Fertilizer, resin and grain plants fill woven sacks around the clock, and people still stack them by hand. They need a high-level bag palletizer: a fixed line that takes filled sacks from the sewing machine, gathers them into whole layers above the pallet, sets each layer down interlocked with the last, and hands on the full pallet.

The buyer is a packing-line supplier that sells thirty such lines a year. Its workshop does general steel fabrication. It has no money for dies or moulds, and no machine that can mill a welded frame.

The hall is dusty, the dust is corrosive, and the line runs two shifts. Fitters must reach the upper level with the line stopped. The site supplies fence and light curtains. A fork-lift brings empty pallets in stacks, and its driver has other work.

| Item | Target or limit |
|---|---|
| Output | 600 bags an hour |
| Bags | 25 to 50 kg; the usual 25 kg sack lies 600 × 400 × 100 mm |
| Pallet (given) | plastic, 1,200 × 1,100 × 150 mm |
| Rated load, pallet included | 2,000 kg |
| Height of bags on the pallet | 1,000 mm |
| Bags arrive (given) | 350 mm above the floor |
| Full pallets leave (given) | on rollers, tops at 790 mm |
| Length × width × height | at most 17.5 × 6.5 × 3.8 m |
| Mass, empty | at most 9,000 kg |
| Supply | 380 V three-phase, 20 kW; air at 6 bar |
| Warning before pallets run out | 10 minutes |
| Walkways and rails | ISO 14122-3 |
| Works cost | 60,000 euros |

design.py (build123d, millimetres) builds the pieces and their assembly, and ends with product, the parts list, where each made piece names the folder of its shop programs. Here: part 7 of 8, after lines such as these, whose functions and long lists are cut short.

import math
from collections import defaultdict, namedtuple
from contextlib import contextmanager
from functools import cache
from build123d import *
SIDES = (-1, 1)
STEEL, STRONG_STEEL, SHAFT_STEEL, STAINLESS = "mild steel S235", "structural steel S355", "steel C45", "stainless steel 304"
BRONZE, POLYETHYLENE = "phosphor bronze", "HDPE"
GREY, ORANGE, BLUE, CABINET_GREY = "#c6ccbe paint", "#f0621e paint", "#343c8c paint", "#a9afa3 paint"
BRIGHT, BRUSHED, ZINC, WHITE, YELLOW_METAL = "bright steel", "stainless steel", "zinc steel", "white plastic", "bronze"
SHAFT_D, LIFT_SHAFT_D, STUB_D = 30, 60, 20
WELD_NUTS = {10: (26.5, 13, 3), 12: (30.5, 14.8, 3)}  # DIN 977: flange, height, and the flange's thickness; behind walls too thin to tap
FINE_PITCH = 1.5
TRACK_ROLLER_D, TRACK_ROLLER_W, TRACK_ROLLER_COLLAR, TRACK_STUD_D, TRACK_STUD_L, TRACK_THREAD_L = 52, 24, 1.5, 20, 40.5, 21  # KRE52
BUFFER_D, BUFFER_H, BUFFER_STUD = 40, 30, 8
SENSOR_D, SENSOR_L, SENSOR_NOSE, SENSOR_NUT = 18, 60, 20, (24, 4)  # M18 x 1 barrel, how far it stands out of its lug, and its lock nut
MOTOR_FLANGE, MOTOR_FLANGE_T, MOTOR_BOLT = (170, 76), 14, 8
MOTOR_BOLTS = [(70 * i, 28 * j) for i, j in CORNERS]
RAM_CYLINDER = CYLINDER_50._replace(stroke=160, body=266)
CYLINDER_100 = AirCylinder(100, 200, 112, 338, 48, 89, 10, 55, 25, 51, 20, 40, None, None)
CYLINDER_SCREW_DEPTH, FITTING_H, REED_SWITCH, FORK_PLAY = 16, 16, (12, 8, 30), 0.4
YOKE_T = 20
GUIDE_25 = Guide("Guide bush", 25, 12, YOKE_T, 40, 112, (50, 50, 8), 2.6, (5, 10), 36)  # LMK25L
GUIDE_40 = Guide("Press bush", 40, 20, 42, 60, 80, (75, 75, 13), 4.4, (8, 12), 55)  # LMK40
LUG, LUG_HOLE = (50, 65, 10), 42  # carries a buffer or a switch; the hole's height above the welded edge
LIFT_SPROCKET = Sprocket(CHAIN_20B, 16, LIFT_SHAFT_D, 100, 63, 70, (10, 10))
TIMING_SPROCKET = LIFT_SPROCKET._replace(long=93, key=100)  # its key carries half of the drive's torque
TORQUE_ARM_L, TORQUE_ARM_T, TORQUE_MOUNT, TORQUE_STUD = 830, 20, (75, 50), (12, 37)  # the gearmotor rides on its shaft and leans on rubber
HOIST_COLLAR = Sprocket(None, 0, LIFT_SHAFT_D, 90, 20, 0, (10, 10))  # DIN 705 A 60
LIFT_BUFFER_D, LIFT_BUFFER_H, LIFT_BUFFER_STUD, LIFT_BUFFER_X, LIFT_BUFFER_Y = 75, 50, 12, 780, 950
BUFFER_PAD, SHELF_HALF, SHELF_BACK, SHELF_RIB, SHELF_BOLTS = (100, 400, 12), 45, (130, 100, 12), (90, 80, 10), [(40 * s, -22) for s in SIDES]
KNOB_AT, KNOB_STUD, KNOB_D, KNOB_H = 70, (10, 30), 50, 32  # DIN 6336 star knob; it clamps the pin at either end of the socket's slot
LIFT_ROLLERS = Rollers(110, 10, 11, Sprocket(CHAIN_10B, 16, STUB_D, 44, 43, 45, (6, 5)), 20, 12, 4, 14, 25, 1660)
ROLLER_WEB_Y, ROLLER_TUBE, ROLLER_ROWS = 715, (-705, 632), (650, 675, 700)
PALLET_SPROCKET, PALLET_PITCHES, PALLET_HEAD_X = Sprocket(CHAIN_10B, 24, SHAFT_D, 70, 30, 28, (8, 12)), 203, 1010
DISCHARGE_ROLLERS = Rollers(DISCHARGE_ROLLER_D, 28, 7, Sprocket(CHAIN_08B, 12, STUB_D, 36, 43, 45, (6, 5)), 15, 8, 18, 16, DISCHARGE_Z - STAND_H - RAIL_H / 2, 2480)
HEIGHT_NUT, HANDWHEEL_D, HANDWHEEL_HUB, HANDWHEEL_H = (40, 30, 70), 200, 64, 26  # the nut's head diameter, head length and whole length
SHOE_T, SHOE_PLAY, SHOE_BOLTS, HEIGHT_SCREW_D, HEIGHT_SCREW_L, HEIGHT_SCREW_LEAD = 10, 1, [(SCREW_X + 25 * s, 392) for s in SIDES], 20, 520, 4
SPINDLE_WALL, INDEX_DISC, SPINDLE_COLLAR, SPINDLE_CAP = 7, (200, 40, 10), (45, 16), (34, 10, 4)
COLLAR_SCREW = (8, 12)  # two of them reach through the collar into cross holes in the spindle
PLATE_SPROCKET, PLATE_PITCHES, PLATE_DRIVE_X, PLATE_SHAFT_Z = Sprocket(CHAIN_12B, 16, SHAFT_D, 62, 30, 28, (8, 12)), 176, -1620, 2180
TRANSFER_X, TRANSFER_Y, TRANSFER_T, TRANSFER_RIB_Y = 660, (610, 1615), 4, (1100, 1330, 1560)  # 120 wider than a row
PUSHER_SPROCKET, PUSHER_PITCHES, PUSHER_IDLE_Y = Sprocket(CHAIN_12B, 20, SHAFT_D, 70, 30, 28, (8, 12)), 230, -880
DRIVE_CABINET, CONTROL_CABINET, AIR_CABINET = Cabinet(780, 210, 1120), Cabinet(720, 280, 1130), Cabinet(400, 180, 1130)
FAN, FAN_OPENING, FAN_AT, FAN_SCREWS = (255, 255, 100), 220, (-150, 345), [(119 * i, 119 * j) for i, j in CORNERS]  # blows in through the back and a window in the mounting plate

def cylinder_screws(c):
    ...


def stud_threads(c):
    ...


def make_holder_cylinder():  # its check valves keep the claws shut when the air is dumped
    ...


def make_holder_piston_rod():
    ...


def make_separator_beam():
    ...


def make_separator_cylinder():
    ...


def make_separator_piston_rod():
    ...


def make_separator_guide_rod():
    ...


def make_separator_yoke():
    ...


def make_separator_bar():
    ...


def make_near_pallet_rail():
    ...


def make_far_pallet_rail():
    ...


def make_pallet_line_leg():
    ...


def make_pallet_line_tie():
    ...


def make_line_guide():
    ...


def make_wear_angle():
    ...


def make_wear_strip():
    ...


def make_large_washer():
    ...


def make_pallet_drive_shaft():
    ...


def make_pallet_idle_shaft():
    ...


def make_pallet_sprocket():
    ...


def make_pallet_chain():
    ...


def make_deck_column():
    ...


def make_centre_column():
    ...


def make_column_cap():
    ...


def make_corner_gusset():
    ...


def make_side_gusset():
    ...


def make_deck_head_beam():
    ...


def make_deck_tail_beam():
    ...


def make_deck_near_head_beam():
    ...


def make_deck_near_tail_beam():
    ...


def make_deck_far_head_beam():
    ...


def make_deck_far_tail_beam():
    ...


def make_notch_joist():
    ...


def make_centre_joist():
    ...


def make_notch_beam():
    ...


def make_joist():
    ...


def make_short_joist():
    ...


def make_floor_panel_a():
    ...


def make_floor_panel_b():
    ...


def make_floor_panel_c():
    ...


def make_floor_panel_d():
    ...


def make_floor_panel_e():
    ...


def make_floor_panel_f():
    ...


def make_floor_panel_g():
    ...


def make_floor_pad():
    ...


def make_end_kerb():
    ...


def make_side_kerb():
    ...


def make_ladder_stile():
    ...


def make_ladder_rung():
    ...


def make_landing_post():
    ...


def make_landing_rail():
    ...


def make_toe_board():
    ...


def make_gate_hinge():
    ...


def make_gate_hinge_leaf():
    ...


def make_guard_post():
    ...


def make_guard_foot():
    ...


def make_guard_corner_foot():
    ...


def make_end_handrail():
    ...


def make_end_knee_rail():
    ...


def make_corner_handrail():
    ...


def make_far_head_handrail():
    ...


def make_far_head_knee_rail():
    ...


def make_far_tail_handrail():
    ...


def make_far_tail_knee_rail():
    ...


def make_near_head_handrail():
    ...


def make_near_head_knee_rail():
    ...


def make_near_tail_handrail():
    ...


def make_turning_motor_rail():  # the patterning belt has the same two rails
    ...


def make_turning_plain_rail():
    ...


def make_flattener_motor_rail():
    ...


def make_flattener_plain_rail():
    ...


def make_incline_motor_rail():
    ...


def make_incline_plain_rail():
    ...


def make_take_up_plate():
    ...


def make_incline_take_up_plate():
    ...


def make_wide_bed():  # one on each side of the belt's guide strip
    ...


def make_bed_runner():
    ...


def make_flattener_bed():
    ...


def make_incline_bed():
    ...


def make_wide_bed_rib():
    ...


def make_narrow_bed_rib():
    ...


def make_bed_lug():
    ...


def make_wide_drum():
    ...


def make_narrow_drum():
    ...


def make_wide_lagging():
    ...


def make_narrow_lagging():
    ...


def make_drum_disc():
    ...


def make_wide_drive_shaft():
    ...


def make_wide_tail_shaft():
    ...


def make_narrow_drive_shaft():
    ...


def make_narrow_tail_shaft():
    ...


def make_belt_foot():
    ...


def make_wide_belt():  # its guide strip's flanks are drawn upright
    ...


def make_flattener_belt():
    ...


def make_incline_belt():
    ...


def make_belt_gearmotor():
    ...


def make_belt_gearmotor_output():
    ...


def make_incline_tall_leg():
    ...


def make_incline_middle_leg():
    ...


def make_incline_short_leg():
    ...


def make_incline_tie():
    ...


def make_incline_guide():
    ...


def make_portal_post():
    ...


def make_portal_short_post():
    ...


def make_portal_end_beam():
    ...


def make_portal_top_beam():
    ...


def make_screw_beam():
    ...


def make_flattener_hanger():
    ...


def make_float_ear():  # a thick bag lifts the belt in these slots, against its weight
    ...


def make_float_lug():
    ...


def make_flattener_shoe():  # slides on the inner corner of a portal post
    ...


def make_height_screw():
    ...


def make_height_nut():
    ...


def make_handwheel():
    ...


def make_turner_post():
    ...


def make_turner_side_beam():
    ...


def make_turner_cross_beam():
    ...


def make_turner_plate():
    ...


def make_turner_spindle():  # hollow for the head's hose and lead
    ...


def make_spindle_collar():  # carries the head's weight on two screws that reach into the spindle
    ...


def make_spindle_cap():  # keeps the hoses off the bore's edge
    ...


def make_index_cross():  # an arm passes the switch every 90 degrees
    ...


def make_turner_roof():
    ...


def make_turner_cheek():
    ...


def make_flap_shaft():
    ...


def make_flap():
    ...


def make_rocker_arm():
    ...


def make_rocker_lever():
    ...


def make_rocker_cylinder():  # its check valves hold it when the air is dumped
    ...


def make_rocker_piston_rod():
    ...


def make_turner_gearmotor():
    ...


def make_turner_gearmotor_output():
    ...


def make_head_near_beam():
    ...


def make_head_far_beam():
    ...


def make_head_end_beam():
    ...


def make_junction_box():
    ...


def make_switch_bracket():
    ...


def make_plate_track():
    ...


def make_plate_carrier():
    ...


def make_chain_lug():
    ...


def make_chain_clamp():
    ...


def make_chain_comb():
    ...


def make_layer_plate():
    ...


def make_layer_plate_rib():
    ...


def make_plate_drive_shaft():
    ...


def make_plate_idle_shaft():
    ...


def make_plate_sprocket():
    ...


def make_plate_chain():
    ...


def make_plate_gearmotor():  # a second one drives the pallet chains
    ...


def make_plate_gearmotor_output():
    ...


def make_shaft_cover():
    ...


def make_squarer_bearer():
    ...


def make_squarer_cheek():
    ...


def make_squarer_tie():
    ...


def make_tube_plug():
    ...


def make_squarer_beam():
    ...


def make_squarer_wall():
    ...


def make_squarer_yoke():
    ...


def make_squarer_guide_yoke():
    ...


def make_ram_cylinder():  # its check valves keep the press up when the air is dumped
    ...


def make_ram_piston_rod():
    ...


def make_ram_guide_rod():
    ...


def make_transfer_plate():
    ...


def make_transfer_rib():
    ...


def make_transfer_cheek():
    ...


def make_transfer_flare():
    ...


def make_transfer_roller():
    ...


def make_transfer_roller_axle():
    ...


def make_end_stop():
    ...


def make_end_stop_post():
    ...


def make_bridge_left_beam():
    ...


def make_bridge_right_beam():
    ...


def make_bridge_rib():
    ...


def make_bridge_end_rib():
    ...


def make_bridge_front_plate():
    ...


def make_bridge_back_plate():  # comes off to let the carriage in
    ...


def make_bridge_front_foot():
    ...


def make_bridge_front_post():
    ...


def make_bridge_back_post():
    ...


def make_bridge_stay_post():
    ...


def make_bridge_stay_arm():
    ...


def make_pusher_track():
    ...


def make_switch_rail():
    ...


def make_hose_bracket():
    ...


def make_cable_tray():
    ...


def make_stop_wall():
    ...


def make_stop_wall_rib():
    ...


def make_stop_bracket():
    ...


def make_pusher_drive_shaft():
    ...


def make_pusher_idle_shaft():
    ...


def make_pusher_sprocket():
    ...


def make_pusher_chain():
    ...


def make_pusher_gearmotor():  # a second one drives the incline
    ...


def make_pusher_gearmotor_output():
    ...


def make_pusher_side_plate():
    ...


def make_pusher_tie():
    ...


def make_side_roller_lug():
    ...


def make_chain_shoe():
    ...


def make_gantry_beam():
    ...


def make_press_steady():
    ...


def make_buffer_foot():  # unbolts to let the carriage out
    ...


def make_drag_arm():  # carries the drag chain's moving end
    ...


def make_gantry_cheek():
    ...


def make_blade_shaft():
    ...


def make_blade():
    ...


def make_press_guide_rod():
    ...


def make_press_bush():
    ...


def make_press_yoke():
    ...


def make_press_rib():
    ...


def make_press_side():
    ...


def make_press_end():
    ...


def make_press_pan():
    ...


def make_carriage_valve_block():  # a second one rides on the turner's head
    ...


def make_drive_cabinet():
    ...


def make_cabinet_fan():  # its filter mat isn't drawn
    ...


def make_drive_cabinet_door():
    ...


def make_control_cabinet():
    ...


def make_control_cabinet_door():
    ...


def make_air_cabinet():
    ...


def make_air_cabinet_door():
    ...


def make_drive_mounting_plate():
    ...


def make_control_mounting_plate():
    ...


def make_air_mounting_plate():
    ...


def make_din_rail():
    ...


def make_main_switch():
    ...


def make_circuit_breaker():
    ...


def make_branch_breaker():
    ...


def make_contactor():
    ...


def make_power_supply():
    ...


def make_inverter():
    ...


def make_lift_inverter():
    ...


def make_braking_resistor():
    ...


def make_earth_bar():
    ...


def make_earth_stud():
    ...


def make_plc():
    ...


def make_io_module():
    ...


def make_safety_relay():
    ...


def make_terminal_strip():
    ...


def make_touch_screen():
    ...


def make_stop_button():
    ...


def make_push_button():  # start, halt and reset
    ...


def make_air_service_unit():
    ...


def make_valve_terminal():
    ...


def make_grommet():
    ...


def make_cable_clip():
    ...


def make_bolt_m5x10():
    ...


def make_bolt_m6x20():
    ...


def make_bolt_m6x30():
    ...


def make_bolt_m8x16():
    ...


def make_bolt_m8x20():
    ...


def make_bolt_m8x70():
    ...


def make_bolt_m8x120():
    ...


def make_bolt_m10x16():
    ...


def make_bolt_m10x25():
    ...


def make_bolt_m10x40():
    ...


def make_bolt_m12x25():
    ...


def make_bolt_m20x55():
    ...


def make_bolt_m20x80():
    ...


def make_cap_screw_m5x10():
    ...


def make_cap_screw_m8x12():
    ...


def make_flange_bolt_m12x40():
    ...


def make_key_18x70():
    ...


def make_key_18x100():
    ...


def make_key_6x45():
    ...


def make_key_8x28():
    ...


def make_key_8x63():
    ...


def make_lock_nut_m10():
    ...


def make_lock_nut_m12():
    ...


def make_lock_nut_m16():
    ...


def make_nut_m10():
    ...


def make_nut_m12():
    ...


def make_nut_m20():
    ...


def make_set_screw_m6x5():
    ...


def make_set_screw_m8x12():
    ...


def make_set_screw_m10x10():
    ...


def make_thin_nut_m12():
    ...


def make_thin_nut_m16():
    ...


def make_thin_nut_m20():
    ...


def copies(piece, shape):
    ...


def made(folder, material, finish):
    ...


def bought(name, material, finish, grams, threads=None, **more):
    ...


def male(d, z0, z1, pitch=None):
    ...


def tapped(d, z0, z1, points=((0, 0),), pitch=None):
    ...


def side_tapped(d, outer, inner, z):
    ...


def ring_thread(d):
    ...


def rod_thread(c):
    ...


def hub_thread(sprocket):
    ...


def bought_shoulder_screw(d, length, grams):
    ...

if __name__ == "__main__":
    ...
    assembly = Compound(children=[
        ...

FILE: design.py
        *copies("Holder cylinder", make_holder_cylinder()),  # Holder cylinder
        *copies("Holder piston rod", make_holder_piston_rod()),  # Holder piston rod
        *copies("Separator beam", make_separator_beam()),  # Separator beam
        *copies("Separator cylinder", make_separator_cylinder()),  # Separator cylinder
        *copies("Separator piston rod", make_separator_piston_rod()),  # Separator piston rod
        *copies("Separator guide rod", make_separator_guide_rod()),  # Separator guide rod
        *copies("Separator yoke", make_separator_yoke()),  # Separator yoke
        *copies("Separator bar", make_separator_bar()),  # Separator bar
        *copies("Near pallet rail", make_near_pallet_rail()),  # Near pallet rail
        *copies("Far pallet rail", make_far_pallet_rail()),  # Far pallet rail
        *copies("Pallet line leg", make_pallet_line_leg()),  # Pallet line leg
        *copies("Pallet line tie", make_pallet_line_tie()),  # Pallet line tie
        *copies("Line guide", make_line_guide()),  # Line guide
        *copies("Wear angle", make_wear_angle()),  # Wear angle
        *copies("Wear strip", make_wear_strip()),  # Wear strip
        *copies("Large washer", make_large_washer()),  # Large washer
        *copies("Pallet drive shaft", make_pallet_drive_shaft()),  # Pallet drive shaft
        *copies("Pallet idle shaft", make_pallet_idle_shaft()),  # Pallet idle shaft
        *copies("Pallet sprocket", make_pallet_sprocket()),  # Pallet sprocket
        *copies("Pallet chain", make_pallet_chain()),  # Pallet chain
        *copies("Deck column", make_deck_column()),  # Deck column
        *copies("Centre column", make_centre_column()),  # Centre column
        *copies("Column cap", make_column_cap()),  # Column cap
        *copies("Corner gusset", make_corner_gusset()),  # Corner gusset
        *copies("Side gusset", make_side_gusset()),  # Side gusset
        *copies("Deck head beam", make_deck_head_beam()),  # Deck head beam
        *copies("Deck tail beam", make_deck_tail_beam()),  # Deck tail beam
        *copies("Deck near head beam", make_deck_near_head_beam()),  # Deck near head beam
        *copies("Deck near tail beam", make_deck_near_tail_beam()),  # Deck near tail beam
        *copies("Deck far head beam", make_deck_far_head_beam()),  # Deck far head beam
        *copies("Deck far tail beam", make_deck_far_tail_beam()),  # Deck far tail beam
        *copies("Notch joist", make_notch_joist()),  # Notch joist
        *copies("Centre joist", make_centre_joist()),  # Centre joist
        *copies("Notch beam", make_notch_beam()),  # Notch beam
        *copies("Joist", make_joist()),  # Joist
        *copies("Short joist", make_short_joist()),  # Short joist
        *copies("Floor panel A", make_floor_panel_a()),  # Floor panel A
        *copies("Floor panel B", make_floor_panel_b()),  # Floor panel B
        *copies("Floor panel C", make_floor_panel_c()),  # Floor panel C
        *copies("Floor panel D", make_floor_panel_d()),  # Floor panel D
        *copies("Floor panel E", make_floor_panel_e()),  # Floor panel E
        *copies("Floor panel F", make_floor_panel_f()),  # Floor panel F
        *copies("Floor panel G", make_floor_panel_g()),  # Floor panel G
        *copies("Floor pad", make_floor_pad()),  # Floor pad
        *copies("End kerb", make_end_kerb()),  # End kerb
        *copies("Side kerb", make_side_kerb()),  # Side kerb
        *copies("Ladder stile", make_ladder_stile()),  # Ladder stile
        *copies("Ladder rung", make_ladder_rung()),  # Ladder rung
        *copies("Landing post", make_landing_post()),  # Landing post
        *copies("Landing rail", make_landing_rail()),  # Landing rail
        *copies("Toe board", make_toe_board()),  # Toe board
        *copies("Gate hinge", make_gate_hinge()),  # Gate hinge
        *copies("Gate hinge leaf", make_gate_hinge_leaf()),  # Gate hinge leaf
        *copies("Guard post", make_guard_post()),  # Guard post
        *copies("Guard foot", make_guard_foot()),  # Guard foot
        *copies("Guard corner foot", make_guard_corner_foot()),  # Guard corner foot
        *copies("End handrail", make_end_handrail()),  # End handrail
        *copies("End knee rail", make_end_knee_rail()),  # End knee rail
        *copies("Corner handrail", make_corner_handrail()),  # Corner handrail
        *copies("Far head handrail", make_far_head_handrail()),  # Far head handrail
        *copies("Far head knee rail", make_far_head_knee_rail()),  # Far head knee rail
        *copies("Far tail handrail", make_far_tail_handrail()),  # Far tail handrail
        *copies("Far tail knee rail", make_far_tail_knee_rail()),  # Far tail knee rail
        *copies("Near head handrail", make_near_head_handrail()),  # Near head handrail
        *copies("Near head knee rail", make_near_head_knee_rail()),  # Near head knee rail
        *copies("Near tail handrail", make_near_tail_handrail()),  # Near tail handrail
        *copies("Turning motor rail", make_turning_motor_rail()),  # Turning motor rail
        *copies("Turning plain rail", make_turning_plain_rail()),  # Turning plain rail
        *copies("Flattener motor rail", make_flattener_motor_rail()),  # Flattener motor rail
        *copies("Flattener plain rail", make_flattener_plain_rail()),  # Flattener plain rail
        *copies("Incline motor rail", make_incline_motor_rail()),  # Incline motor rail

        *copies("Incline plain rail", make_incline_plain_rail()),  # Incline plain rail
        *copies("Take-up plate", make_take_up_plate()),  # Take-up plate
        *copies("Incline take-up plate", make_incline_take_up_plate()),  # Incline take-up plate
        *copies("Wide bed", make_wide_bed()),  # Wide bed
        *copies("Bed runner", make_bed_runner()),  # Bed runner
        *copies("Flattener bed", make_flattener_bed()),  # Flattener bed
        *copies("Incline bed", make_incline_bed()),  # Incline bed
        *copies("Wide bed rib", make_wide_bed_rib()),  # Wide bed rib
        *copies("Narrow bed rib", make_narrow_bed_rib()),  # Narrow bed rib
        *copies("Bed lug", make_bed_lug()),  # Bed lug
        *copies("Wide drum", make_wide_drum()),  # Wide drum
        *copies("Narrow drum", make_narrow_drum()),  # Narrow drum
        *copies("Wide lagging", make_wide_lagging()),  # Wide lagging
        *copies("Narrow lagging", make_narrow_lagging()),  # Narrow lagging
        *copies("Drum disc", make_drum_disc()),  # Drum disc
        *copies("Wide drive shaft", make_wide_drive_shaft()),  # Wide drive shaft
        *copies("Wide tail shaft", make_wide_tail_shaft()),  # Wide tail shaft
        *copies("Narrow drive shaft", make_narrow_drive_shaft()),  # Narrow drive shaft
        *copies("Narrow tail shaft", make_narrow_tail_shaft()),  # Narrow tail shaft
        *copies("Belt foot", make_belt_foot()),  # Belt foot
        *copies("Wide belt", make_wide_belt()),  # Wide belt
        *copies("Flattener belt", make_flattener_belt()),  # Flattener belt
        *copies("Incline belt", make_incline_belt()),  # Incline belt
        *copies("Belt gearmotor", make_belt_gearmotor()),  # Belt gearmotor
        *copies("Belt gearmotor output", make_belt_gearmotor_output()),  # Belt gearmotor output
        *copies("Incline tall leg", make_incline_tall_leg()),  # Incline tall leg
        *copies("Incline middle leg", make_incline_middle_leg()),  # Incline middle leg
        *copies("Incline short leg", make_incline_short_leg()),  # Incline short leg
        *copies("Incline tie", make_incline_tie()),  # Incline tie
        *copies("Incline guide", make_incline_guide()),  # Incline guide
        *copies("Portal post", make_portal_post()),  # Portal post
        *copies("Portal short post", make_portal_short_post()),  # Portal short post
        *copies("Portal end beam", make_portal_end_beam()),  # Portal end beam
        *copies("Portal top beam", make_portal_top_beam()),  # Portal top beam
        *copies("Screw beam", make_screw_beam()),  # Screw beam
        *copies("Flattener hanger", make_flattener_hanger()),  # Flattener hanger
        *copies("Float ear", make_float_ear()),  # Float ear
        *copies("Float lug", make_float_lug()),  # Float lug
        *copies("Flattener shoe", make_flattener_shoe()),  # Flattener shoe
        *copies("Height screw", make_height_screw()),  # Height screw
        *copies("Height nut", make_height_nut()),  # Height nut
        *copies("Handwheel", make_handwheel()),  # Handwheel
        *copies("Turner post", make_turner_post()),  # Turner post
        *copies("Turner side beam", make_turner_side_beam()),  # Turner side beam
        *copies("Turner cross beam", make_turner_cross_beam()),  # Turner cross beam
        *copies("Turner plate", make_turner_plate()),  # Turner plate
        *copies("Turner spindle", make_turner_spindle()),  # Turner spindle
        *copies("Spindle collar", make_spindle_collar()),  # Spindle collar
        *copies("Spindle cap", make_spindle_cap()),  # Spindle cap
        *copies("Index cross", make_index_cross()),  # Index cross
        *copies("Turner roof", make_turner_roof()),  # Turner roof
        *copies("Turner cheek", make_turner_cheek()),  # Turner cheek
        *copies("Flap shaft", make_flap_shaft()),  # Flap shaft
        *copies("Flap", make_flap()),  # Flap
        *copies("Rocker arm", make_rocker_arm()),  # Rocker arm
        *copies("Rocker lever", make_rocker_lever()),  # Rocker lever
        *copies("Rocker cylinder", make_rocker_cylinder()),  # Rocker cylinder
        *copies("Rocker piston rod", make_rocker_piston_rod()),  # Rocker piston rod
        *copies("Turner gearmotor", make_turner_gearmotor()),  # Turner gearmotor
        *copies("Turner gearmotor output", make_turner_gearmotor_output()),  # Turner gearmotor output
        *copies("Head near beam", make_head_near_beam()),  # Head near beam
        *copies("Head far beam", make_head_far_beam()),  # Head far beam
        *copies("Head end beam", make_head_end_beam()),  # Head end beam
        *copies("Junction box", make_junction_box()),  # Junction box
        *copies("Switch bracket", make_switch_bracket()),  # Switch bracket
        *copies("Plate track", make_plate_track()),  # Plate track
        *copies("Plate carrier", make_plate_carrier()),  # Plate carrier
        *copies("Chain lug", make_chain_lug()),  # Chain lug
        *copies("Chain clamp", make_chain_clamp()),  # Chain clamp
        *copies("Chain comb", make_chain_comb()),  # Chain comb
        *copies("Layer plate", make_layer_plate()),  # Layer plate
        *copies("Layer plate rib", make_layer_plate_rib()),  # Layer plate rib
        *copies("Plate drive shaft", make_plate_drive_shaft()),  # Plate drive shaft
        *copies("Plate idle shaft", make_plate_idle_shaft()),  # Plate idle shaft
        *copies("Plate sprocket", make_plate_sprocket()),  # Plate sprocket
        *copies("Plate chain", make_plate_chain()),  # Plate chain
        *copies("Plate gearmotor", make_plate_gearmotor()),  # Plate gearmotor
        *copies("Plate gearmotor output", make_plate_gearmotor_output()),  # Plate gearmotor output
        *copies("Shaft cover", make_shaft_cover()),  # Shaft cover
        *copies("Squarer bearer", make_squarer_bearer()),  # Squarer bearer
        *copies("Squarer cheek", make_squarer_cheek()),  # Squarer cheek
        *copies("Squarer tie", make_squarer_tie()),  # Squarer tie
        *copies("Tube plug", make_tube_plug()),  # Tube plug
        *copies("Squarer beam", make_squarer_beam()),  # Squarer beam
        *copies("Squarer wall", make_squarer_wall()),  # Squarer wall
        *copies("Squarer yoke", make_squarer_yoke()),  # Squarer yoke
        *copies("Squarer guide yoke", make_squarer_guide_yoke()),  # Squarer guide yoke
        *copies("Ram cylinder", make_ram_cylinder()),  # Ram cylinder
        *copies("Ram piston rod", make_ram_piston_rod()),  # Ram piston rod
        *copies("Ram guide rod", make_ram_guide_rod()),  # Ram guide rod
        *copies("Transfer plate", make_transfer_plate()),  # Transfer plate
        *copies("Transfer rib", make_transfer_rib()),  # Transfer rib
        *copies("Transfer cheek", make_transfer_cheek()),  # Transfer cheek
        *copies("Transfer flare", make_transfer_flare()),  # Transfer flare
        *copies("Transfer roller", make_transfer_roller()),  # Transfer roller
        *copies("Transfer roller axle", make_transfer_roller_axle()),  # Transfer roller axle
        *copies("End stop", make_end_stop()),  # End stop
        *copies("End stop post", make_end_stop_post()),  # End stop post
        *copies("Bridge left beam", make_bridge_left_beam()),  # Bridge left beam
        *copies("Bridge right beam", make_bridge_right_beam()),  # Bridge right beam
        *copies("Bridge rib", make_bridge_rib()),  # Bridge rib
        *copies("Bridge end rib", make_bridge_end_rib()),  # Bridge end rib
        *copies("Bridge front plate", make_bridge_front_plate()),  # Bridge front plate
        *copies("Bridge back plate", make_bridge_back_plate()),  # Bridge back plate
        *copies("Bridge front foot", make_bridge_front_foot()),  # Bridge front foot
        *copies("Bridge front post", make_bridge_front_post()),  # Bridge front post
        *copies("Bridge back post", make_bridge_back_post()),  # Bridge back post
        *copies("Bridge stay post", make_bridge_stay_post()),  # Bridge stay post
        *copies("Bridge stay arm", make_bridge_stay_arm()),  # Bridge stay arm
        *copies("Pusher track", make_pusher_track()),  # Pusher track
        *copies("Switch rail", make_switch_rail()),  # Switch rail
        *copies("Hose bracket", make_hose_bracket()),  # Hose bracket
        *copies("Cable tray", make_cable_tray()),  # Cable tray
        *copies("Stop wall", make_stop_wall()),  # Stop wall
        *copies("Stop wall rib", make_stop_wall_rib()),  # Stop wall rib
        *copies("Stop bracket", make_stop_bracket()),  # Stop bracket
        *copies("Pusher drive shaft", make_pusher_drive_shaft()),  # Pusher drive shaft
        *copies("Pusher idle shaft", make_pusher_idle_shaft()),  # Pusher idle shaft
        *copies("Pusher sprocket", make_pusher_sprocket()),  # Pusher sprocket
        *copies("Pusher chain", make_pusher_chain()),  # Pusher chain
        *copies("Pusher gearmotor", make_pusher_gearmotor()),  # Pusher gearmotor
        *copies("Pusher gearmotor output", make_pusher_gearmotor_output()),  # Pusher gearmotor output
        *copies("Pusher side plate", make_pusher_side_plate()),  # Pusher side plate
        *copies("Pusher tie", make_pusher_tie()),  # Pusher tie
        *copies("Side roller lug", make_side_roller_lug()),  # Side roller lug
        *copies("Chain shoe", make_chain_shoe()),  # Chain shoe
        *copies("Gantry beam", make_gantry_beam()),  # Gantry beam
        *copies("Press steady", make_press_steady()),  # Press steady
        *copies("Buffer foot", make_buffer_foot()),  # Buffer foot
        *copies("Drag arm", make_drag_arm()),  # Drag arm
        *copies("Gantry cheek", make_gantry_cheek()),  # Gantry cheek
        *copies("Blade shaft", make_blade_shaft()),  # Blade shaft
        *copies("Blade", make_blade()),  # Blade
        *copies("Press guide rod", make_press_guide_rod()),  # Press guide rod
        *copies("Press bush", make_press_bush()),  # Press bush
        *copies("Press yoke", make_press_yoke()),  # Press yoke
        *copies("Press rib", make_press_rib()),  # Press rib
        *copies("Press side", make_press_side()),  # Press side
        *copies("Press end", make_press_end()),  # Press end
        *copies("Press pan", make_press_pan()),  # Press pan
        *copies("Carriage valve block", make_carriage_valve_block()),  # Carriage valve block
        *copies("Drive cabinet", make_drive_cabinet()),  # Drive cabinet
        *copies("Cabinet fan", make_cabinet_fan()),  # Cabinet fan
        *copies("Drive cabinet door", make_drive_cabinet_door()),  # Drive cabinet door
        *copies("Control cabinet", make_control_cabinet()),  # Control cabinet
        *copies("Control cabinet door", make_control_cabinet_door()),  # Control cabinet door
        *copies("Air cabinet", make_air_cabinet()),  # Air cabinet
        *copies("Air cabinet door", make_air_cabinet_door()),  # Air cabinet door
        *copies("Drive mounting plate", make_drive_mounting_plate()),  # Drive mounting plate
        *copies("Control mounting plate", make_control_mounting_plate()),  # Control mounting plate
        *copies("Air mounting plate", make_air_mounting_plate()),  # Air mounting plate
        *copies("DIN rail", make_din_rail()),  # DIN rail
        *copies("Main switch", make_main_switch()),  # Main switch
        *copies("Circuit breaker", make_circuit_breaker()),  # Circuit breaker
        *copies("Branch breaker", make_branch_breaker()),  # Branch breaker
        *copies("Contactor", make_contactor()),  # Contactor
        *copies("Power supply", make_power_supply()),  # Power supply
        *copies("Inverter", make_inverter()),  # Inverter
        *copies("Lift inverter", make_lift_inverter()),  # Lift inverter
        *copies("Braking resistor", make_braking_resistor()),  # Braking resistor
        *copies("Earth bar", make_earth_bar()),  # Earth bar
        *copies("Earth stud", make_earth_stud()),  # Earth stud
        *copies("PLC", make_plc()),  # PLC
        *copies("IO module", make_io_module()),  # IO module
        *copies("Safety relay", make_safety_relay()),  # Safety relay
        *copies("Terminal strip", make_terminal_strip()),  # Terminal strip
        *copies("Touch screen", make_touch_screen()),  # Touch screen
        *copies("Stop button", make_stop_button()),  # Stop button
        *copies("Push button", make_push_button()),  # Push button
        *copies("Air service unit", make_air_service_unit()),  # Air service unit
        *copies("Valve terminal", make_valve_terminal()),  # Valve terminal
        *copies("Grommet", make_grommet()),  # Grommet
        *copies("Cable clip", make_cable_clip()),  # Cable clip
        *copies("Bolt M5x10", make_bolt_m5x10()),  # Bolt M5x10
        *copies("Bolt M6x20", make_bolt_m6x20()),  # Bolt M6x20
        *copies("Bolt M6x30", make_bolt_m6x30()),  # Bolt M6x30
        *copies("Bolt M8x16", make_bolt_m8x16()),  # Bolt M8x16
        *copies("Bolt M8x20", make_bolt_m8x20()),  # Bolt M8x20
        *copies("Bolt M8x70", make_bolt_m8x70()),  # Bolt M8x70
        *copies("Bolt M8x120", make_bolt_m8x120()),  # Bolt M8x120
        *copies("Bolt M10x16", make_bolt_m10x16()),  # Bolt M10x16
        *copies("Bolt M10x25", make_bolt_m10x25()),  # Bolt M10x25
        *copies("Bolt M10x40", make_bolt_m10x40()),  # Bolt M10x40
        *copies("Bolt M12x25", make_bolt_m12x25()),  # Bolt M12x25
        *copies("Bolt M20x55", make_bolt_m20x55()),  # Bolt M20x55
        *copies("Bolt M20x80", make_bolt_m20x80()),  # Bolt M20x80
        *copies("Cap screw M5x10", make_cap_screw_m5x10()),  # Cap screw M5x10
        *copies("Cap screw M8x12", make_cap_screw_m8x12()),  # Cap screw M8x12
        *copies("Flange bolt M12x40", make_flange_bolt_m12x40()),  # Flange bolt M12x40
        *copies("Key 18x70", make_key_18x70()),  # Key 18x70
        *copies("Key 18x100", make_key_18x100()),  # Key 18x100
        *copies("Key 6x45", make_key_6x45()),  # Key 6x45
        *copies("Key 8x28", make_key_8x28()),  # Key 8x28
        *copies("Key 8x63", make_key_8x63()),  # Key 8x63
        *copies("Lock nut M10", make_lock_nut_m10()),  # Lock nut M10
        *copies("Lock nut M12", make_lock_nut_m12()),  # Lock nut M12
        *copies("Lock nut M16", make_lock_nut_m16()),  # Lock nut M16
        *copies("Nut M10", make_nut_m10()),  # Nut M10
        *copies("Nut M12", make_nut_m12()),  # Nut M12
        *copies("Nut M20", make_nut_m20()),  # Nut M20
        *copies("Set screw M6x5", make_set_screw_m6x5()),  # Set screw M6x5
        *copies("Set screw M8x12", make_set_screw_m8x12()),  # Set screw M8x12
        *copies("Set screw M10x10", make_set_screw_m10x10()),  # Set screw M10x10
        *copies("Thin nut M12", make_thin_nut_m12()),  # Thin nut M12
        *copies("Thin nut M16", make_thin_nut_m16()),  # Thin nut M16
        *copies("Thin nut M20", make_thin_nut_m20()),  # Thin nut M20
    ])

    product = {
        "name": "High-level bag palletizer",
        "yearly": 30,
        "pieces": {
            "Post foot": made("post_foot", STEEL, GREY),
            "Leg plate": made("leg_plate", STEEL, GREY),
            "Nut plate": made("nut_plate", STEEL, GREY),
            "Jack lug": made("jack_lug", STEEL, GREY),
            "Chain take-up plate": made("chain_take_up_plate", STEEL, GREY),
            "Follower boss": made("follower_boss", STEEL, GREY),
            "Weld nut M10": bought("flanged weld nut DIN 977 M10", STEEL, "steel", 23, tapped(10, 0, WELD_NUTS[10][1])),
            "Weld nut M12": bought("flanged weld nut DIN 977 M12", STEEL, "steel", 31, tapped(12, 0, WELD_NUTS[12][1])),
            "Buffer lug": made("buffer_lug", STRONG_STEEL, GREY),
            "Sensor lug": made("sensor_lug", STEEL, GREY),
            "Buffer": bought("rubber buffer 40 x 30, stud M8", "rubber", "black rubber", 60, male(BUFFER_STUD, 0, -LUG[2])),
            "Proximity switch": bought("inductive proximity switch M18, range 8 mm, 24 V 10 mA, PNP", "brass", "nickel", 60, male(SENSOR_D, SENSOR_NOSE, SENSOR_NOSE - SENSOR_L, 1)),
            "Photocell": bought("diffuse photoelectric sensor M18, range set up to 2 m, 24 V 25 mA, PNP", "PBT", "black plastic", 40, male(SENSOR_D, SENSOR_NOSE, SENSOR_NOSE - SENSOR_L, 1)),
            "Sensor nut": bought("flat lock nut M18 x 1", "brass", "nickel", 8, tapped(SENSOR_D, 0, SENSOR_NUT[1], pitch=1)),
            "Tapped pad": made("tapped_pad", STEEL, GREY),
            "Stop station": bought("emergency stop button in a box, IP65, 24 V, two break contacts", "PC", "yellow plastic", 200),
            "Flange bearing housing": bought("two-bolt flange ball bearing, shaft 30, sealed, 19.5 kN", "cast iron", "#5b6258 paint", 790),
            "Flange bearing inner ring": bought("two-bolt flange ball bearing, shaft 30, sealed, 19.5 kN", "bearing steel 100Cr6", BRIGHT, 140, ring_thread(SHAFT_D)),
            "Lift bearing housing": bought("two-bolt flange ball bearing, shaft 60, sealed, 52 kN", "cast iron", "#5b6258 paint", 3300),
            "Lift bearing inner ring": bought("two-bolt flange ball bearing, shaft 60, sealed, 52 kN", "bearing steel 100Cr6", BRIGHT, 800, ring_thread(LIFT_SHAFT_D)),
            "Cam follower stud": bought("eccentric cam follower bearing KRE52", "bearing steel 100Cr6", BRIGHT, 230, male(TRACK_STUD_D, TRACK_THREAD_L - TRACK_STUD_L, -TRACK_STUD_L, FINE_PITCH)),
            "Cam follower": bought("eccentric cam follower bearing KRE52", "bearing steel 100Cr6", BRIGHT, 260),
            "Guide bush": bought("square flanged linear ball bush 25, long, LMK25L", "steel", BRIGHT, 540),
            "Shoulder screw 12x60": bought_shoulder_screw(12, 60, 78),
            "Shoulder screw 16x32": bought_shoulder_screw(16, 32, 100),
            "Shoulder screw 16x90": bought_shoulder_screw(16, 90, 190),
            "Shoulder screw 20x40": bought_shoulder_screw(20, 40, 200),
            "Base plate": made("base_plate", STEEL, GREY),
            "Pedestal": made("pedestal", STEEL, GREY),
            "Pedestal rib": made("pedestal_rib", STEEL, GREY),
            "Pedestal cap": made("pedestal_cap", STEEL, GREY),
            "Tower post": made("tower_post", STEEL, GREY),
            "Tower face tie": made("tower_face_tie", STEEL, GREY),
            "Tower back tie": made("tower_back_tie", STEEL, GREY),
            "Tower sill": made("tower_sill", STEEL, GREY),
            "Tower lintel": made("tower_lintel", STEEL, GREY),
            "Exit lintel": made("exit_lintel", STEEL, GREY),
            "Exit header": made("exit_header", STEEL, GREY),
            "Bearing packer": made("bearing_packer", STEEL, GREY),
            "Tower top tie": made("tower_top_tie", STEEL, GREY),
            "Lift guide": made("lift_guide", STEEL, GREY),
            "Buffer pad": made("buffer_pad", STEEL, GREY),
            "Buffer shelf": made("buffer_shelf", STEEL, GREY),
            "Shelf back": made("shelf_back", STEEL, GREY),
            "Shelf rib": made("shelf_rib", STEEL, GREY),
            "Lift buffer": bought("rubber buffer 75 x 50, stud M12", "rubber", "black rubber", 330, male(LIFT_BUFFER_STUD, 0, -BUFFER_PAD[2])),
            "Safety socket": made("safety_socket", STEEL, GREY),
            "Safety pin": made("safety_pin", SHAFT_STEEL, BRIGHT),
            "Star knob": bought("star knob screw DIN 6336, 50, M10 x 30", "steel", "black plastic", 60, male(KNOB_STUD[0], 0, -KNOB_STUD[1])),
            "Lift top shaft": made("lift_top_shaft", SHAFT_STEEL, BRIGHT),
            "Lift timed shaft": made("lift_timed_shaft", SHAFT_STEEL, BRIGHT),
            "Lift drive shaft": made("lift_drive_shaft", SHAFT_STEEL, BRIGHT),
            "Lift sprocket": bought("sprocket 20B-1, 16 teeth, bore 60, keyway 18, hardened teeth", "steel C45", "steel", 3500, hub_thread(LIFT_SPROCKET)),
            "Cross sprocket": bought("sprocket 20B-1, 16 teeth, long hub, bore 60, keyway 18, hardened teeth", "steel C45", "steel", 5100, hub_thread(TIMING_SPROCKET)),
            "Lift chain": bought("roller chain 20B-1, simplex, 121 pitches with its two connecting links", "steel", "steel", 14200),
            "Cross chain": bought("roller chain 20B-1, simplex, 165 pitches, with chain turnbuckle M20 and lock nuts", "steel", "blackened steel", 20600),
            "Lift gearmotor": bought("helical-bevel brake gear motor 380 V 7.5 kW, 50:1, 29 rpm, 2300 N m, hollow shaft 60, with encoder", "cast iron", BLUE, 165000),
            "Lift gearmotor output": bought("helical-bevel brake gear motor 380 V 7.5 kW, 50:1, 29 rpm, 2300 N m, hollow shaft 60, with encoder", "steel", BRIGHT, 5500),
            "Chain guard": made("chain_guard", STEEL, GREY),
            "Torque arm": made("torque_arm", STRONG_STEEL, GREY),
            "Torque mount": bought("rubber buffer 75 x 50, two studs M12, 6 kN", "rubber", "black rubber", 450, male(TORQUE_STUD[0], 0, -BUFFER_PAD[2]) + male(TORQUE_STUD[0], TORQUE_MOUNT[1], TORQUE_MOUNT[1] + TORQUE_STUD[1])),
            "Hoist collar": bought("shaft collar DIN 705 A 60", "steel", ZINC, 540, hub_thread(HOIST_COLLAR)),
            "Carriage side": made("carriage_side", STEEL, GREY),
            "Carriage end": made("carriage_end", STEEL, GREY),
            "Carriage low side": made("carriage_low_side", STEEL, GREY),
            "Carriage low end": made("carriage_low_end", STEEL, GREY),
            "Carriage strut": made("carriage_strut", STEEL, GREY),
            "Carriage bearer": made("carriage_bearer", STEEL, GREY),
            "Chain hanger": made("chain_hanger", STEEL, GREY),
            "Hanger block": made("hanger_block", STRONG_STEEL, GREY),
            "Chain anchor": made("chain_anchor", STRONG_STEEL, ZINC),
            "Anchor stud": {"bought": "ROD M12x200"},
            "Outrigger": made("outrigger", STEEL, GREY),
            "Guide roller plate": made("guide_roller_plate", STEEL, GREY),
            "Face roller lug": made("face_roller_lug", STEEL, GREY),
            "Bolting tab": made("bolting_tab", STEEL, GREY),
            "Lift rail": made("lift_rail", STEEL, GREY),
            "Lift side guide": made("lift_side_guide", STEEL, GREY),
            "Lift chain cover": made("lift_chain_cover", STEEL, GREY),
            "Lift motor plate": made("lift_motor_plate", STEEL, GREY),
            "Lift roller": bought("conveyor roller 89 x 1430, rubber lagged to 110, ball bearings, axle 20, sprockets 10B 16 teeth", "steel", "black rubber", 13500),
            "Lift driven roller": bought("conveyor roller 89 x 1430, rubber lagged to 110, ball bearings, axle 20, sprockets 10B 16 teeth", "steel", "black rubber", 13800),
            "Lift roller axle": bought("conveyor roller 89 x 1430, rubber lagged to 110, ball bearings, axle 20, sprockets 10B 16 teeth", "steel", ZINC, 3500, [t for s in SIDES for t in tapped(12, s * ROLLER_WEB_Y, s * (ROLLER_WEB_Y - 24))]),
            "Lift link chain": bought("roller chain 10B-1, simplex, 38 pitches", "steel", "blackened steel", 570),
            "Lift motor chain": bought("roller chain 10B-1, simplex, 44 pitches", "steel", "blackened steel", 660),
            "Lift motor sprocket": bought("sprocket 10B-1, 16 teeth, bore 20, keyway 6", "steel C45", "steel", 610, hub_thread(LIFT_ROLLERS.sprocket)),
            "Lift roller gearmotor": bought("right-angle gear motor 380 V 1.1 kW, 16:1, 87 rpm, 97 N m, shaft 20", "cast iron", BLUE, 23000, tapped(MOTOR_BOLT, 0, MOTOR_FLANGE_T, MOTOR_BOLTS)),
            "Lift roller gearmotor output": bought("right-angle gear motor 380 V 1.1 kW, 16:1, 87 rpm, 97 N m, shaft 20", "steel", BRIGHT, 2600),
            "Pallet": bought("plastic pallet 1200 x 1100 x 150, four-way", "HDPE", "#2f69b0 plastic", 18000, prop=True),
            "Discharge tie": made("discharge_tie", STEEL, GREY),
            "Discharge rail": made("discharge_rail", STEEL, GREY),
            "Discharge chain cover": made("discharge_chain_cover", STEEL, GREY),
            "Discharge motor plate": made("discharge_motor_plate", STEEL, GREY),
            "Discharge roller": bought("conveyor roller 60 x 1430, ball bearings, axle 15, sprockets 08B 12 teeth", "steel", "#d9ddd2 paint", 6100),
            "Discharge driven roller": bought("conveyor roller 60 x 1430, ball bearings, axle 15, sprockets 08B 12 teeth", "steel", "#d9ddd2 paint", 6200),
            "Discharge roller axle": bought("conveyor roller 60 x 1430, ball bearings, axle 15, sprockets 08B 12 teeth", "steel", ZINC, 1950, [t for s in SIDES for t in tapped(8, s * ROLLER_WEB_Y, s * (ROLLER_WEB_Y - 16))]),
            "Discharge link chain": bought("roller chain 08B-1, simplex, 26 pitches", "steel", "blackened steel", 230),
            "Discharge motor chain": bought("roller chain 08B-1, simplex, 44 pitches", "steel", "blackened steel", 390),
            "Discharge motor sprocket": bought("sprocket 08B-1, 12 teeth, bore 20, keyway 6", "steel C45", "steel", 220, hub_thread(DISCHARGE_ROLLERS.sprocket)),
            "Discharge roller gearmotor": bought("right-angle brake gear motor 380 V 1.5 kW, 9:1, 159 rpm, 72 N m, shaft 20", "cast iron", BLUE, 29000, tapped(MOTOR_BOLT, 0, MOTOR_FLANGE_T, MOTOR_BOLTS)),
            "Discharge roller gearmotor output": bought("right-angle brake gear motor 380 V 1.5 kW, 9:1, 159 rpm, 72 N m, shaft 20", "steel", BRIGHT, 2600),
            "Bag": bought("filled woven sack, 25 kg", "PP", "#4f9be0 plastic", 25000, prop=True),
            "Magazine post": made("magazine_post", STEEL, GREY),
            "Magazine low side rail": made("magazine_low_side_rail", STEEL, GREY),
            "Magazine low cross rail": made("magazine_low_cross_rail", STEEL, GREY),
            "Magazine side rail": made("magazine_side_rail", STEEL, GREY),
            "Magazine cross rail": made("magazine_cross_rail", STEEL, GREY),
            "Front flare": made("front_flare", STEEL, GREY),
            "Back flare": made("back_flare", STEEL, GREY),
            "Magazine upright": made("magazine_upright", STEEL, GREY),
            "Magazine mullion": made("magazine_mullion", STEEL, GREY),
            "Magazine top bar": made("magazine_top_bar", STEEL, GREY),
            "Magazine middle bar": made("magazine_middle_bar", STEEL, GREY),
            "Magazine back bar": made("magazine_back_bar", STEEL, GREY),
            "Magazine side bar": made("magazine_side_bar", STEEL, GREY),
            "Stack guide": made("stack_guide", STEEL, GREY),
            "Holder shaft": made("holder_shaft", SHAFT_STEEL, BRIGHT),
            "Holder hub": made("holder_hub", STEEL, GREY),
            "Holder claw": made("holder_claw", STEEL, GREY),
            "Holder lever": made("holder_lever", STEEL, GREY),
            "Holder shelf": made("holder_shelf", STEEL, GREY),
            "Holder lug": made("holder_lug", STEEL, GREY),
            "Eye lug": made("eye_lug", STEEL, GREY),
            "Holder cylinder": bought("air cylinder 80 x 50 with rear and rod clevis, two reed contacts and pilot check valves, 3016 N at 6 bar", "aluminium", "anodised aluminium", 3100),
            "Holder piston rod": bought("air cylinder 80 x 50 with rear and rod clevis, two reed contacts and pilot check valves, 3016 N at 6 bar", "steel", "chrome", 1900),
            "Separator beam": made("separator_beam", STEEL, GREY),
            "Separator cylinder": bought("rear-mounted air cylinder 100 x 200 with three reed contacts, 4712 N at 6 bar", "aluminium", "anodised aluminium", 5200, tapped(CYLINDER_100.screw, 0, CYLINDER_SCREW_DEPTH, cylinder_screws(CYLINDER_100))),
            "Separator piston rod": bought("rear-mounted air cylinder 100 x 200 with three reed contacts, 4712 N at 6 bar", "steel", "chrome", 2000, rod_thread(CYLINDER_100)),
            "Separator guide rod": bought("hardened and ground guide rod 25 x 660, one end M12", "steel", "chrome", 2560, male(GUIDE_25.stud, 0, YOKE_T)),
            "Separator yoke": made("separator_yoke", STEEL, GREY),
            "Separator bar": made("separator_bar", STEEL, GREY),
            "Near pallet rail": made("near_pallet_rail", STEEL, GREY),
            "Far pallet rail": made("far_pallet_rail", STEEL, GREY),
            "Pallet line leg": made("pallet_line_leg", STEEL, GREY),
            "Pallet line tie": made("pallet_line_tie", STEEL, GREY),
            "Line guide": made("line_guide", STEEL, GREY),
            "Wear angle": made("wear_angle", STEEL, GREY),
            "Wear strip": made("wear_strip", POLYETHYLENE, WHITE),
            "Large washer": bought("large plain washer 6.4 x 18 x 1.6", "steel", ZINC, 3),
            "Pallet drive shaft": made("pallet_drive_shaft", SHAFT_STEEL, BRIGHT),
            "Pallet idle shaft": made("pallet_idle_shaft", SHAFT_STEEL, BRIGHT),
            "Pallet sprocket": bought("sprocket 10B-1, 24 teeth, bore 30, keyway 8", "steel C45", "steel", 1300, hub_thread(PALLET_SPROCKET)),
            "Pallet chain": bought("roller chain 10B-1, straight plates, 430 pitches", "steel", "blackened steel", 6900),
            "Deck column": made("deck_column", STEEL, GREY),
            "Centre column": made("centre_column", STEEL, GREY),
            "Column cap": made("column_cap", STEEL, GREY),
            "Corner gusset": made("corner_gusset", STEEL, GREY),
            "Side gusset": made("side_gusset", STEEL, GREY),
            "Deck head beam": made("deck_head_beam", STEEL, GREY),
            "Deck tail beam": made("deck_tail_beam", STEEL, GREY),
            "Deck near head beam": made("deck_near_head_beam", STEEL, GREY),
            "Deck near tail beam": made("deck_near_tail_beam", STEEL, GREY),
            "Deck far head beam": made("deck_far_head_beam", STEEL, GREY),
            "Deck far tail beam": made("deck_far_tail_beam", STEEL, GREY),
            "Notch joist": made("notch_joist", STEEL, GREY),
            "Centre joist": made("centre_joist", STEEL, GREY),
            "Notch beam": made("notch_beam", STEEL, GREY),
            "Joist": made("joist", STEEL, GREY),
            "Short joist": made("short_joist", STEEL, GREY),
            "Floor panel A": made("floor_panel_a", STEEL, GREY),
            "Floor panel B": made("floor_panel_b", STEEL, GREY),
            "Floor panel C": made("floor_panel_c", STEEL, GREY),
            "Floor panel D": made("floor_panel_d", STEEL, GREY),
            "Floor panel E": made("floor_panel_e", STEEL, GREY),
            "Floor panel F": made("floor_panel_f", STEEL, GREY),
            "Floor panel G": made("floor_panel_g", STEEL, GREY),
            "Floor pad": made("floor_pad", STEEL, GREY),
            "End kerb": made("end_kerb", STEEL, GREY),
            "Side kerb": made("side_kerb", STEEL, GREY),
            "Ladder stile": made("ladder_stile", STEEL, GREY),
            "Ladder rung": made("ladder_rung", STEEL, GREY),
            "Landing post": made("landing_post", STEEL, GREY),
            "Landing rail": made("landing_rail", STEEL, GREY),
            "Toe board": made("toe_board", STEEL, GREY),
            "Gate hinge": bought("weld-on self-closing spring hinge 100, with stop at 90 degrees, 4 N m", STEEL, "steel", 260),
            "Gate hinge leaf": bought("weld-on self-closing spring hinge 100, with stop at 90 degrees, 4 N m", STEEL, "steel", 140),
            "Guard post": made("guard_post", STEEL, ORANGE),
            "Guard foot": made("guard_foot", STEEL, ORANGE),
            "Guard corner foot": made("guard_corner_foot", STEEL, ORANGE),
            "End handrail": made("end_handrail", STEEL, ORANGE),
            "End knee rail": made("end_knee_rail", STEEL, ORANGE),
            "Corner handrail": made("corner_handrail", STEEL, ORANGE),
            "Far head handrail": made("far_head_handrail", STEEL, ORANGE),
            "Far head knee rail": made("far_head_knee_rail", STEEL, ORANGE),
            "Far tail handrail": made("far_tail_handrail", STEEL, ORANGE),
            "Far tail knee rail": made("far_tail_knee_rail", STEEL, ORANGE),
            "Near head handrail": made("near_head_handrail", STEEL, ORANGE),
            "Near head knee rail": made("near_head_knee_rail", STEEL, ORANGE),
            "Near tail handrail": made("near_tail_handrail", STEEL, ORANGE),
            "Turning motor rail": made("turning_motor_rail", STEEL, GREY),
            "Turning plain rail": made("turning_plain_rail", STEEL, GREY),
            "Flattener motor rail": made("flattener_motor_rail", STEEL, GREY),
            "Flattener plain rail": made("flattener_plain_rail", STEEL, GREY),
            "Incline motor rail": made("incline_motor_rail", STEEL, GREY),
            "Incline plain rail": made("incline_plain_rail", STEEL, GREY),
            "Take-up plate": made("take_up_plate", STEEL, GREY),
            "Incline take-up plate": made("incline_take_up_plate", STEEL, GREY),
            "Wide bed": made("wide_bed", STEEL, GREY),
            "Bed runner": made("bed_runner", STEEL, GREY),
            "Flattener bed": made("flattener_bed", STEEL, GREY),
            "Incline bed": made("incline_bed", STEEL, GREY),
            "Wide bed rib": made("wide_bed_rib", STEEL, GREY),
            "Narrow bed rib": made("narrow_bed_rib", STEEL, GREY),
            "Bed lug": made("bed_lug", STEEL, GREY),
            "Wide drum": made("wide_drum", STEEL, GREY),
            "Narrow drum": made("narrow_drum", STEEL, GREY),
            "Wide lagging": bought("rubber lagging sleeve 120 x 100 x 1170, grooved for a K13 guide", "rubber", "black rubber", 4700),
            "Narrow lagging": bought("rubber lagging sleeve 120 x 100 x 670, crowned", "rubber", "black rubber", 2600),
            "Drum disc": made("drum_disc", STEEL, GREY),
            "Wide drive shaft": made("wide_drive_shaft", STRONG_STEEL, GREY),
            "Wide tail shaft": made("wide_tail_shaft", STRONG_STEEL, GREY),
            "Narrow drive shaft": made("narrow_drive_shaft", STRONG_STEEL, GREY),
            "Narrow tail shaft": made("narrow_tail_shaft", STRONG_STEEL, GREY),
            "Belt foot": made("belt_foot", STEEL, GREY),
            "Wide belt": bought("white rubber conveyor belt 1150 x 5410 x 3 with K13 guide, spliced in place", "rubber", "#e9dfd8 plastic", 22500),
            "Flattener belt": bought("rubber conveyor belt 650 x 4715 x 3, spliced in place", "rubber", "#4a3630 plastic", 11000),
            "Incline belt": bought("rough-top rubber conveyor belt 650 x 11740 x 3, two plies, spliced in place", "rubber", "#4a3630 plastic", 28000),
            "Belt gearmotor": bought("right-angle gear motor 380 V 0.75 kW, 10:1, 143 rpm, 40 N m, hollow shaft 30", "cast iron", BLUE, 20000, tapped(MOTOR_BOLT, 0, MOTOR_FLANGE_T, MOTOR_BOLTS)),
            "Belt gearmotor output": bought("right-angle gear motor 380 V 0.75 kW, 10:1, 143 rpm, 40 N m, hollow shaft 30", "steel", BRIGHT, 2200),
            "Incline tall leg": made("incline_tall_leg", STEEL, GREY),
            "Incline middle leg": made("incline_middle_leg", STEEL, GREY),
            "Incline short leg": made("incline_short_leg", STEEL, GREY),
            "Incline tie": made("incline_tie", STEEL, GREY),
            "Incline guide": made("incline_guide", STEEL, GREY),
            "Portal post": made("portal_post", STEEL, GREY),
            "Portal short post": made("portal_short_post", STEEL, GREY),
            "Portal end beam": made("portal_end_beam", STEEL, GREY),
            "Portal top beam": made("portal_top_beam", STEEL, GREY),
            "Screw beam": made("screw_beam", STEEL, GREY),
            "Flattener hanger": made("flattener_hanger", STEEL, GREY),
            "Float ear": made("float_ear", STEEL, GREY),

            "Float lug": made("float_lug", STEEL, GREY),
            "Flattener shoe": made("flattener_shoe", STEEL, GREY),
            "Height screw": bought("self-locking lead screw Tr20 x 4, 520 long, one end M20, with bronze nut", "steel C45", BRIGHT, 1050, male(HEIGHT_SCREW_D, 50 - HEIGHT_SCREW_L, -HEIGHT_SCREW_L)),
            "Height nut": bought("self-locking lead screw Tr20 x 4, 520 long, one end M20, with bronze nut", BRONZE, YELLOW_METAL, 380),
            "Handwheel": bought("spoked handwheel 200, bore 40", "cast iron", "black paint", 2000, side_tapped(8, HANDWHEEL_HUB, HEIGHT_NUT[0], 0)),
            "Turner post": made("turner_post", STEEL, GREY),
            "Turner side beam": made("turner_side_beam", STEEL, GREY),
            "Turner cross beam": made("turner_cross_beam", STEEL, GREY),
            "Turner plate": made("turner_plate", STEEL, GREY),
            "Turner spindle": made("turner_spindle", STRONG_STEEL, GREY),
            "Spindle collar": bought("shaft collar DIN 705 A 30, two screws", "steel", ZINC, 110, [t for s in SIDES for t in side_tapped(COLLAR_SCREW[0], s * SPINDLE_COLLAR[0], s * SHAFT_D, SPINDLE_COLLAR[1] / 2)]),
            "Spindle cap": bought("push-on edge bush for tube 30", "PE", "black plastic", 5),
            "Index cross": made("index_cross", STEEL, GREY),
            "Turner roof": made("turner_roof", STEEL, GREY),
            "Turner cheek": made("turner_cheek", STEEL, GREY),
            "Flap shaft": made("flap_shaft", STRONG_STEEL, GREY),
            "Flap": made("flap", STEEL, GREY),
            "Rocker arm": made("rocker_arm", STEEL, GREY),
            "Rocker lever": made("rocker_lever", STEEL, GREY),
            "Rocker cylinder": bought("air cylinder 50 x 125 with rear and rod clevis, two reed contacts and pilot check valves, 1178 N at 6 bar", "aluminium", "anodised aluminium", 1550),
            "Rocker piston rod": bought("air cylinder 50 x 125 with rear and rod clevis, two reed contacts and pilot check valves, 1178 N at 6 bar", "steel", "chrome", 1100),
            "Turner gearmotor": bought("right-angle brake gear motor 380 V 0.55 kW, 50:1, 28 rpm, 140 N m, hollow shaft 30", "cast iron", "#c9cbc8 paint", 21000, tapped(MOTOR_BOLT, 0, MOTOR_FLANGE_T, MOTOR_BOLTS)),
            "Turner gearmotor output": bought("right-angle brake gear motor 380 V 0.55 kW, 50:1, 28 rpm, 140 N m, hollow shaft 30", "steel", BRIGHT, 2200),
            "Head near beam": made("head_near_beam", STEEL, GREY),
            "Head far beam": made("head_far_beam", STEEL, GREY),
            "Head end beam": made("head_end_beam", STEEL, GREY),
            "Junction box": bought("junction box 80 x 70 x 50, IP65, with 24 V terminals", "PC", "#8f9497 plastic", 180),
            "Switch bracket": made("switch_bracket", STEEL, GREY),
            "Plate track": made("plate_track", STRONG_STEEL, GREY),
            "Plate carrier": made("plate_carrier", STEEL, GREY),
            "Chain lug": made("chain_lug", STEEL, GREY),
            "Chain clamp": made("chain_clamp", STEEL, GREY),
            "Chain comb": made("chain_comb", STRONG_STEEL, GREY),
            "Layer plate": made("layer_plate", STAINLESS, BRUSHED),
            "Layer plate rib": made("layer_plate_rib", STAINLESS, BRUSHED),
            "Plate drive shaft": made("plate_drive_shaft", SHAFT_STEEL, BRIGHT),
            "Plate idle shaft": made("plate_idle_shaft", SHAFT_STEEL, BRIGHT),
            "Plate sprocket": bought("sprocket 12B-1, 16 teeth, bore 30, keyway 8", "steel C45", "steel", 950, hub_thread(PLATE_SPROCKET)),
            "Plate chain": bought("roller chain 12B-1, simplex, 368 pitches", "steel", "blackened steel", 8400),
            "Plate gearmotor": bought("right-angle brake gear motor 380 V 1.5 kW, 12:1, 118 rpm, 97 N m, hollow shaft 30", "cast iron", BLUE, 29000, tapped(MOTOR_BOLT, 0, MOTOR_FLANGE_T, MOTOR_BOLTS)),
            "Plate gearmotor output": bought("right-angle brake gear motor 380 V 1.5 kW, 12:1, 118 rpm, 97 N m, hollow shaft 30", "steel", BRIGHT, 2200),
            "Shaft cover": made("shaft_cover", STEEL, GREY),
            "Squarer bearer": made("squarer_bearer", STEEL, GREY),
            "Squarer cheek": made("squarer_cheek", STEEL, GREY),
            "Squarer tie": made("squarer_tie", STEEL, GREY),
            "Tube plug": bought("ribbed plug for tube 34 x 3", "PE", "black plastic", 8),
            "Squarer beam": made("squarer_beam", STEEL, GREY),
            "Squarer wall": made("squarer_wall", STEEL, GREY),
            "Squarer yoke": made("squarer_yoke", STEEL, GREY),
            "Squarer guide yoke": made("squarer_guide_yoke", STEEL, GREY),
            "Ram cylinder": bought("rear-mounted air cylinder 50 x 160 with two reed contacts and pilot check valves, 1178 N at 6 bar", "aluminium", "anodised aluminium", 1400, tapped(RAM_CYLINDER.screw, 0, CYLINDER_SCREW_DEPTH, cylinder_screws(RAM_CYLINDER))),
            "Ram piston rod": bought("rear-mounted air cylinder 50 x 160 with two reed contacts and pilot check valves, 1178 N at 6 bar", "steel", "chrome", 770, rod_thread(RAM_CYLINDER)),
            "Ram guide rod": bought("hardened and ground guide rod 25 x 480, one end M12", "steel", "chrome", 1860, male(GUIDE_25.stud, 0, YOKE_T)),
            "Transfer plate": made("transfer_plate", STAINLESS, BRUSHED),
            "Transfer rib": made("transfer_rib", STEEL, GREY),
            "Transfer cheek": made("transfer_cheek", STEEL, GREY),
            "Transfer flare": made("transfer_flare", STEEL, GREY),
            "Transfer roller": bought("gravity conveyor roller 50 x 1320, ball bearings, axle 12", "steel", ZINC, 2450),
            "Transfer roller axle": bought("gravity conveyor roller 50 x 1320, ball bearings, axle 12", "steel", ZINC, 1160, [t for s in SIDES for t in tapped(8, s * TRANSFER_X, s * (TRANSFER_X - 16))]),
            "End stop": made("end_stop", STEEL, GREY),
            "End stop post": made("end_stop_post", STEEL, GREY),
            "Bridge left beam": made("bridge_left_beam", STEEL, GREY),
            "Bridge right beam": made("bridge_right_beam", STEEL, GREY),
            "Bridge rib": made("bridge_rib", STEEL, GREY),
            "Bridge end rib": made("bridge_end_rib", STEEL, GREY),
            "Bridge front plate": made("bridge_front_plate", STEEL, GREY),
            "Bridge back plate": made("bridge_back_plate", STEEL, GREY),
            "Bridge front foot": made("bridge_front_foot", STEEL, GREY),
            "Bridge front post": made("bridge_front_post", STEEL, GREY),
            "Bridge back post": made("bridge_back_post", STEEL, GREY),
            "Bridge stay post": made("bridge_stay_post", STEEL, GREY),
            "Bridge stay arm": made("bridge_stay_arm", STEEL, GREY),
            "Pusher track": made("pusher_track", STRONG_STEEL, GREY),
            "Switch rail": made("switch_rail", STEEL, GREY),
            "Hose bracket": made("hose_bracket", STEEL, GREY),
            "Cable tray": made("cable_tray", STEEL, GREY),
            "Stop wall": made("stop_wall", STEEL, GREY),
            "Stop wall rib": made("stop_wall_rib", STEEL, GREY),
            "Stop bracket": made("stop_bracket", STEEL, GREY),
            "Pusher drive shaft": made("pusher_drive_shaft", SHAFT_STEEL, BRIGHT),
            "Pusher idle shaft": made("pusher_idle_shaft", SHAFT_STEEL, BRIGHT),
            "Pusher sprocket": bought("sprocket 12B-1, 20 teeth, bore 30, keyway 8", "steel C45", "steel", 1450, hub_thread(PUSHER_SPROCKET)),
            "Pusher chain": bought("roller chain 12B-1, simplex, 480 pitches", "steel", "blackened steel", 11000),
            "Pusher gearmotor": bought("right-angle brake gear motor 380 V 1.5 kW, 10:1, 143 rpm, 80 N m, hollow shaft 30, with encoder", "cast iron", BLUE, 29000, tapped(MOTOR_BOLT, 0, MOTOR_FLANGE_T, MOTOR_BOLTS)),
            "Pusher gearmotor output": bought("right-angle brake gear motor 380 V 1.5 kW, 10:1, 143 rpm, 80 N m, hollow shaft 30, with encoder", "steel", BRIGHT, 2200),
            "Pusher side plate": made("pusher_side_plate", STEEL, GREY),
            "Pusher tie": made("pusher_tie", STEEL, GREY),
            "Side roller lug": made("side_roller_lug", STEEL, GREY),
            "Chain shoe": made("chain_shoe", POLYETHYLENE, WHITE),
            "Gantry beam": made("gantry_beam", STEEL, GREY),
            "Press steady": made("press_steady", STEEL, GREY),
            "Buffer foot": made("buffer_foot", STRONG_STEEL, GREY),
            "Drag arm": made("drag_arm", STEEL, GREY),
            "Gantry cheek": made("gantry_cheek", STEEL, GREY),
            "Blade shaft": made("blade_shaft", STRONG_STEEL, GREY),
            "Blade": made("blade", STEEL, GREY),
            "Press guide rod": bought("hardened and ground guide rod 40 x 480, one end M20", "steel", "chrome", 4800, male(GUIDE_40.stud, 0, GUIDE_40.threaded)),
            "Press bush": bought("square flanged linear ball bush 40, LMK40", "steel", BRIGHT, 880),
            "Press yoke": made("press_yoke", STEEL, GREY),
            "Press rib": made("press_rib", STEEL, GREY),
            "Press side": made("press_side", STEEL, GREY),
            "Press end": made("press_end", STEEL, GREY),
            "Press pan": made("press_pan", STEEL, GREY),
            "Carriage valve block": bought("solenoid valve block, two 5/2 valves and four sensor inputs, G1/4, 24 V 3 W", "aluminium", "#6f9fd0 paint", 600),
            "Drive cabinet": bought("steel enclosure 780 x 970 x 230 on legs, with door and cut-outs", "steel", CABINET_GREY, 19000, stud_threads(DRIVE_CABINET)),
            "Cabinet fan": bought("filter fan 255 x 255, IP54, 24 V 40 W, 230 m3/h", "ABS", "#8f9497 plastic", 2000, tapped(5, 0, 10, FAN_SCREWS)),
            "Drive cabinet door": bought("steel enclosure 780 x 970 x 230 on legs, with door and cut-outs", "steel", CABINET_GREY, 12500),
            "Control cabinet": bought("steel enclosure 720 x 980 x 300 on legs, with door", "steel", CABINET_GREY, 20000, stud_threads(CONTROL_CABINET)),
            "Control cabinet door": bought("steel enclosure 720 x 980 x 300 on legs, with door", "steel", CABINET_GREY, 11000),
            "Air cabinet": bought("steel enclosure 400 x 980 x 200 on legs, with door", "steel", CABINET_GREY, 12000, stud_threads(AIR_CABINET)),
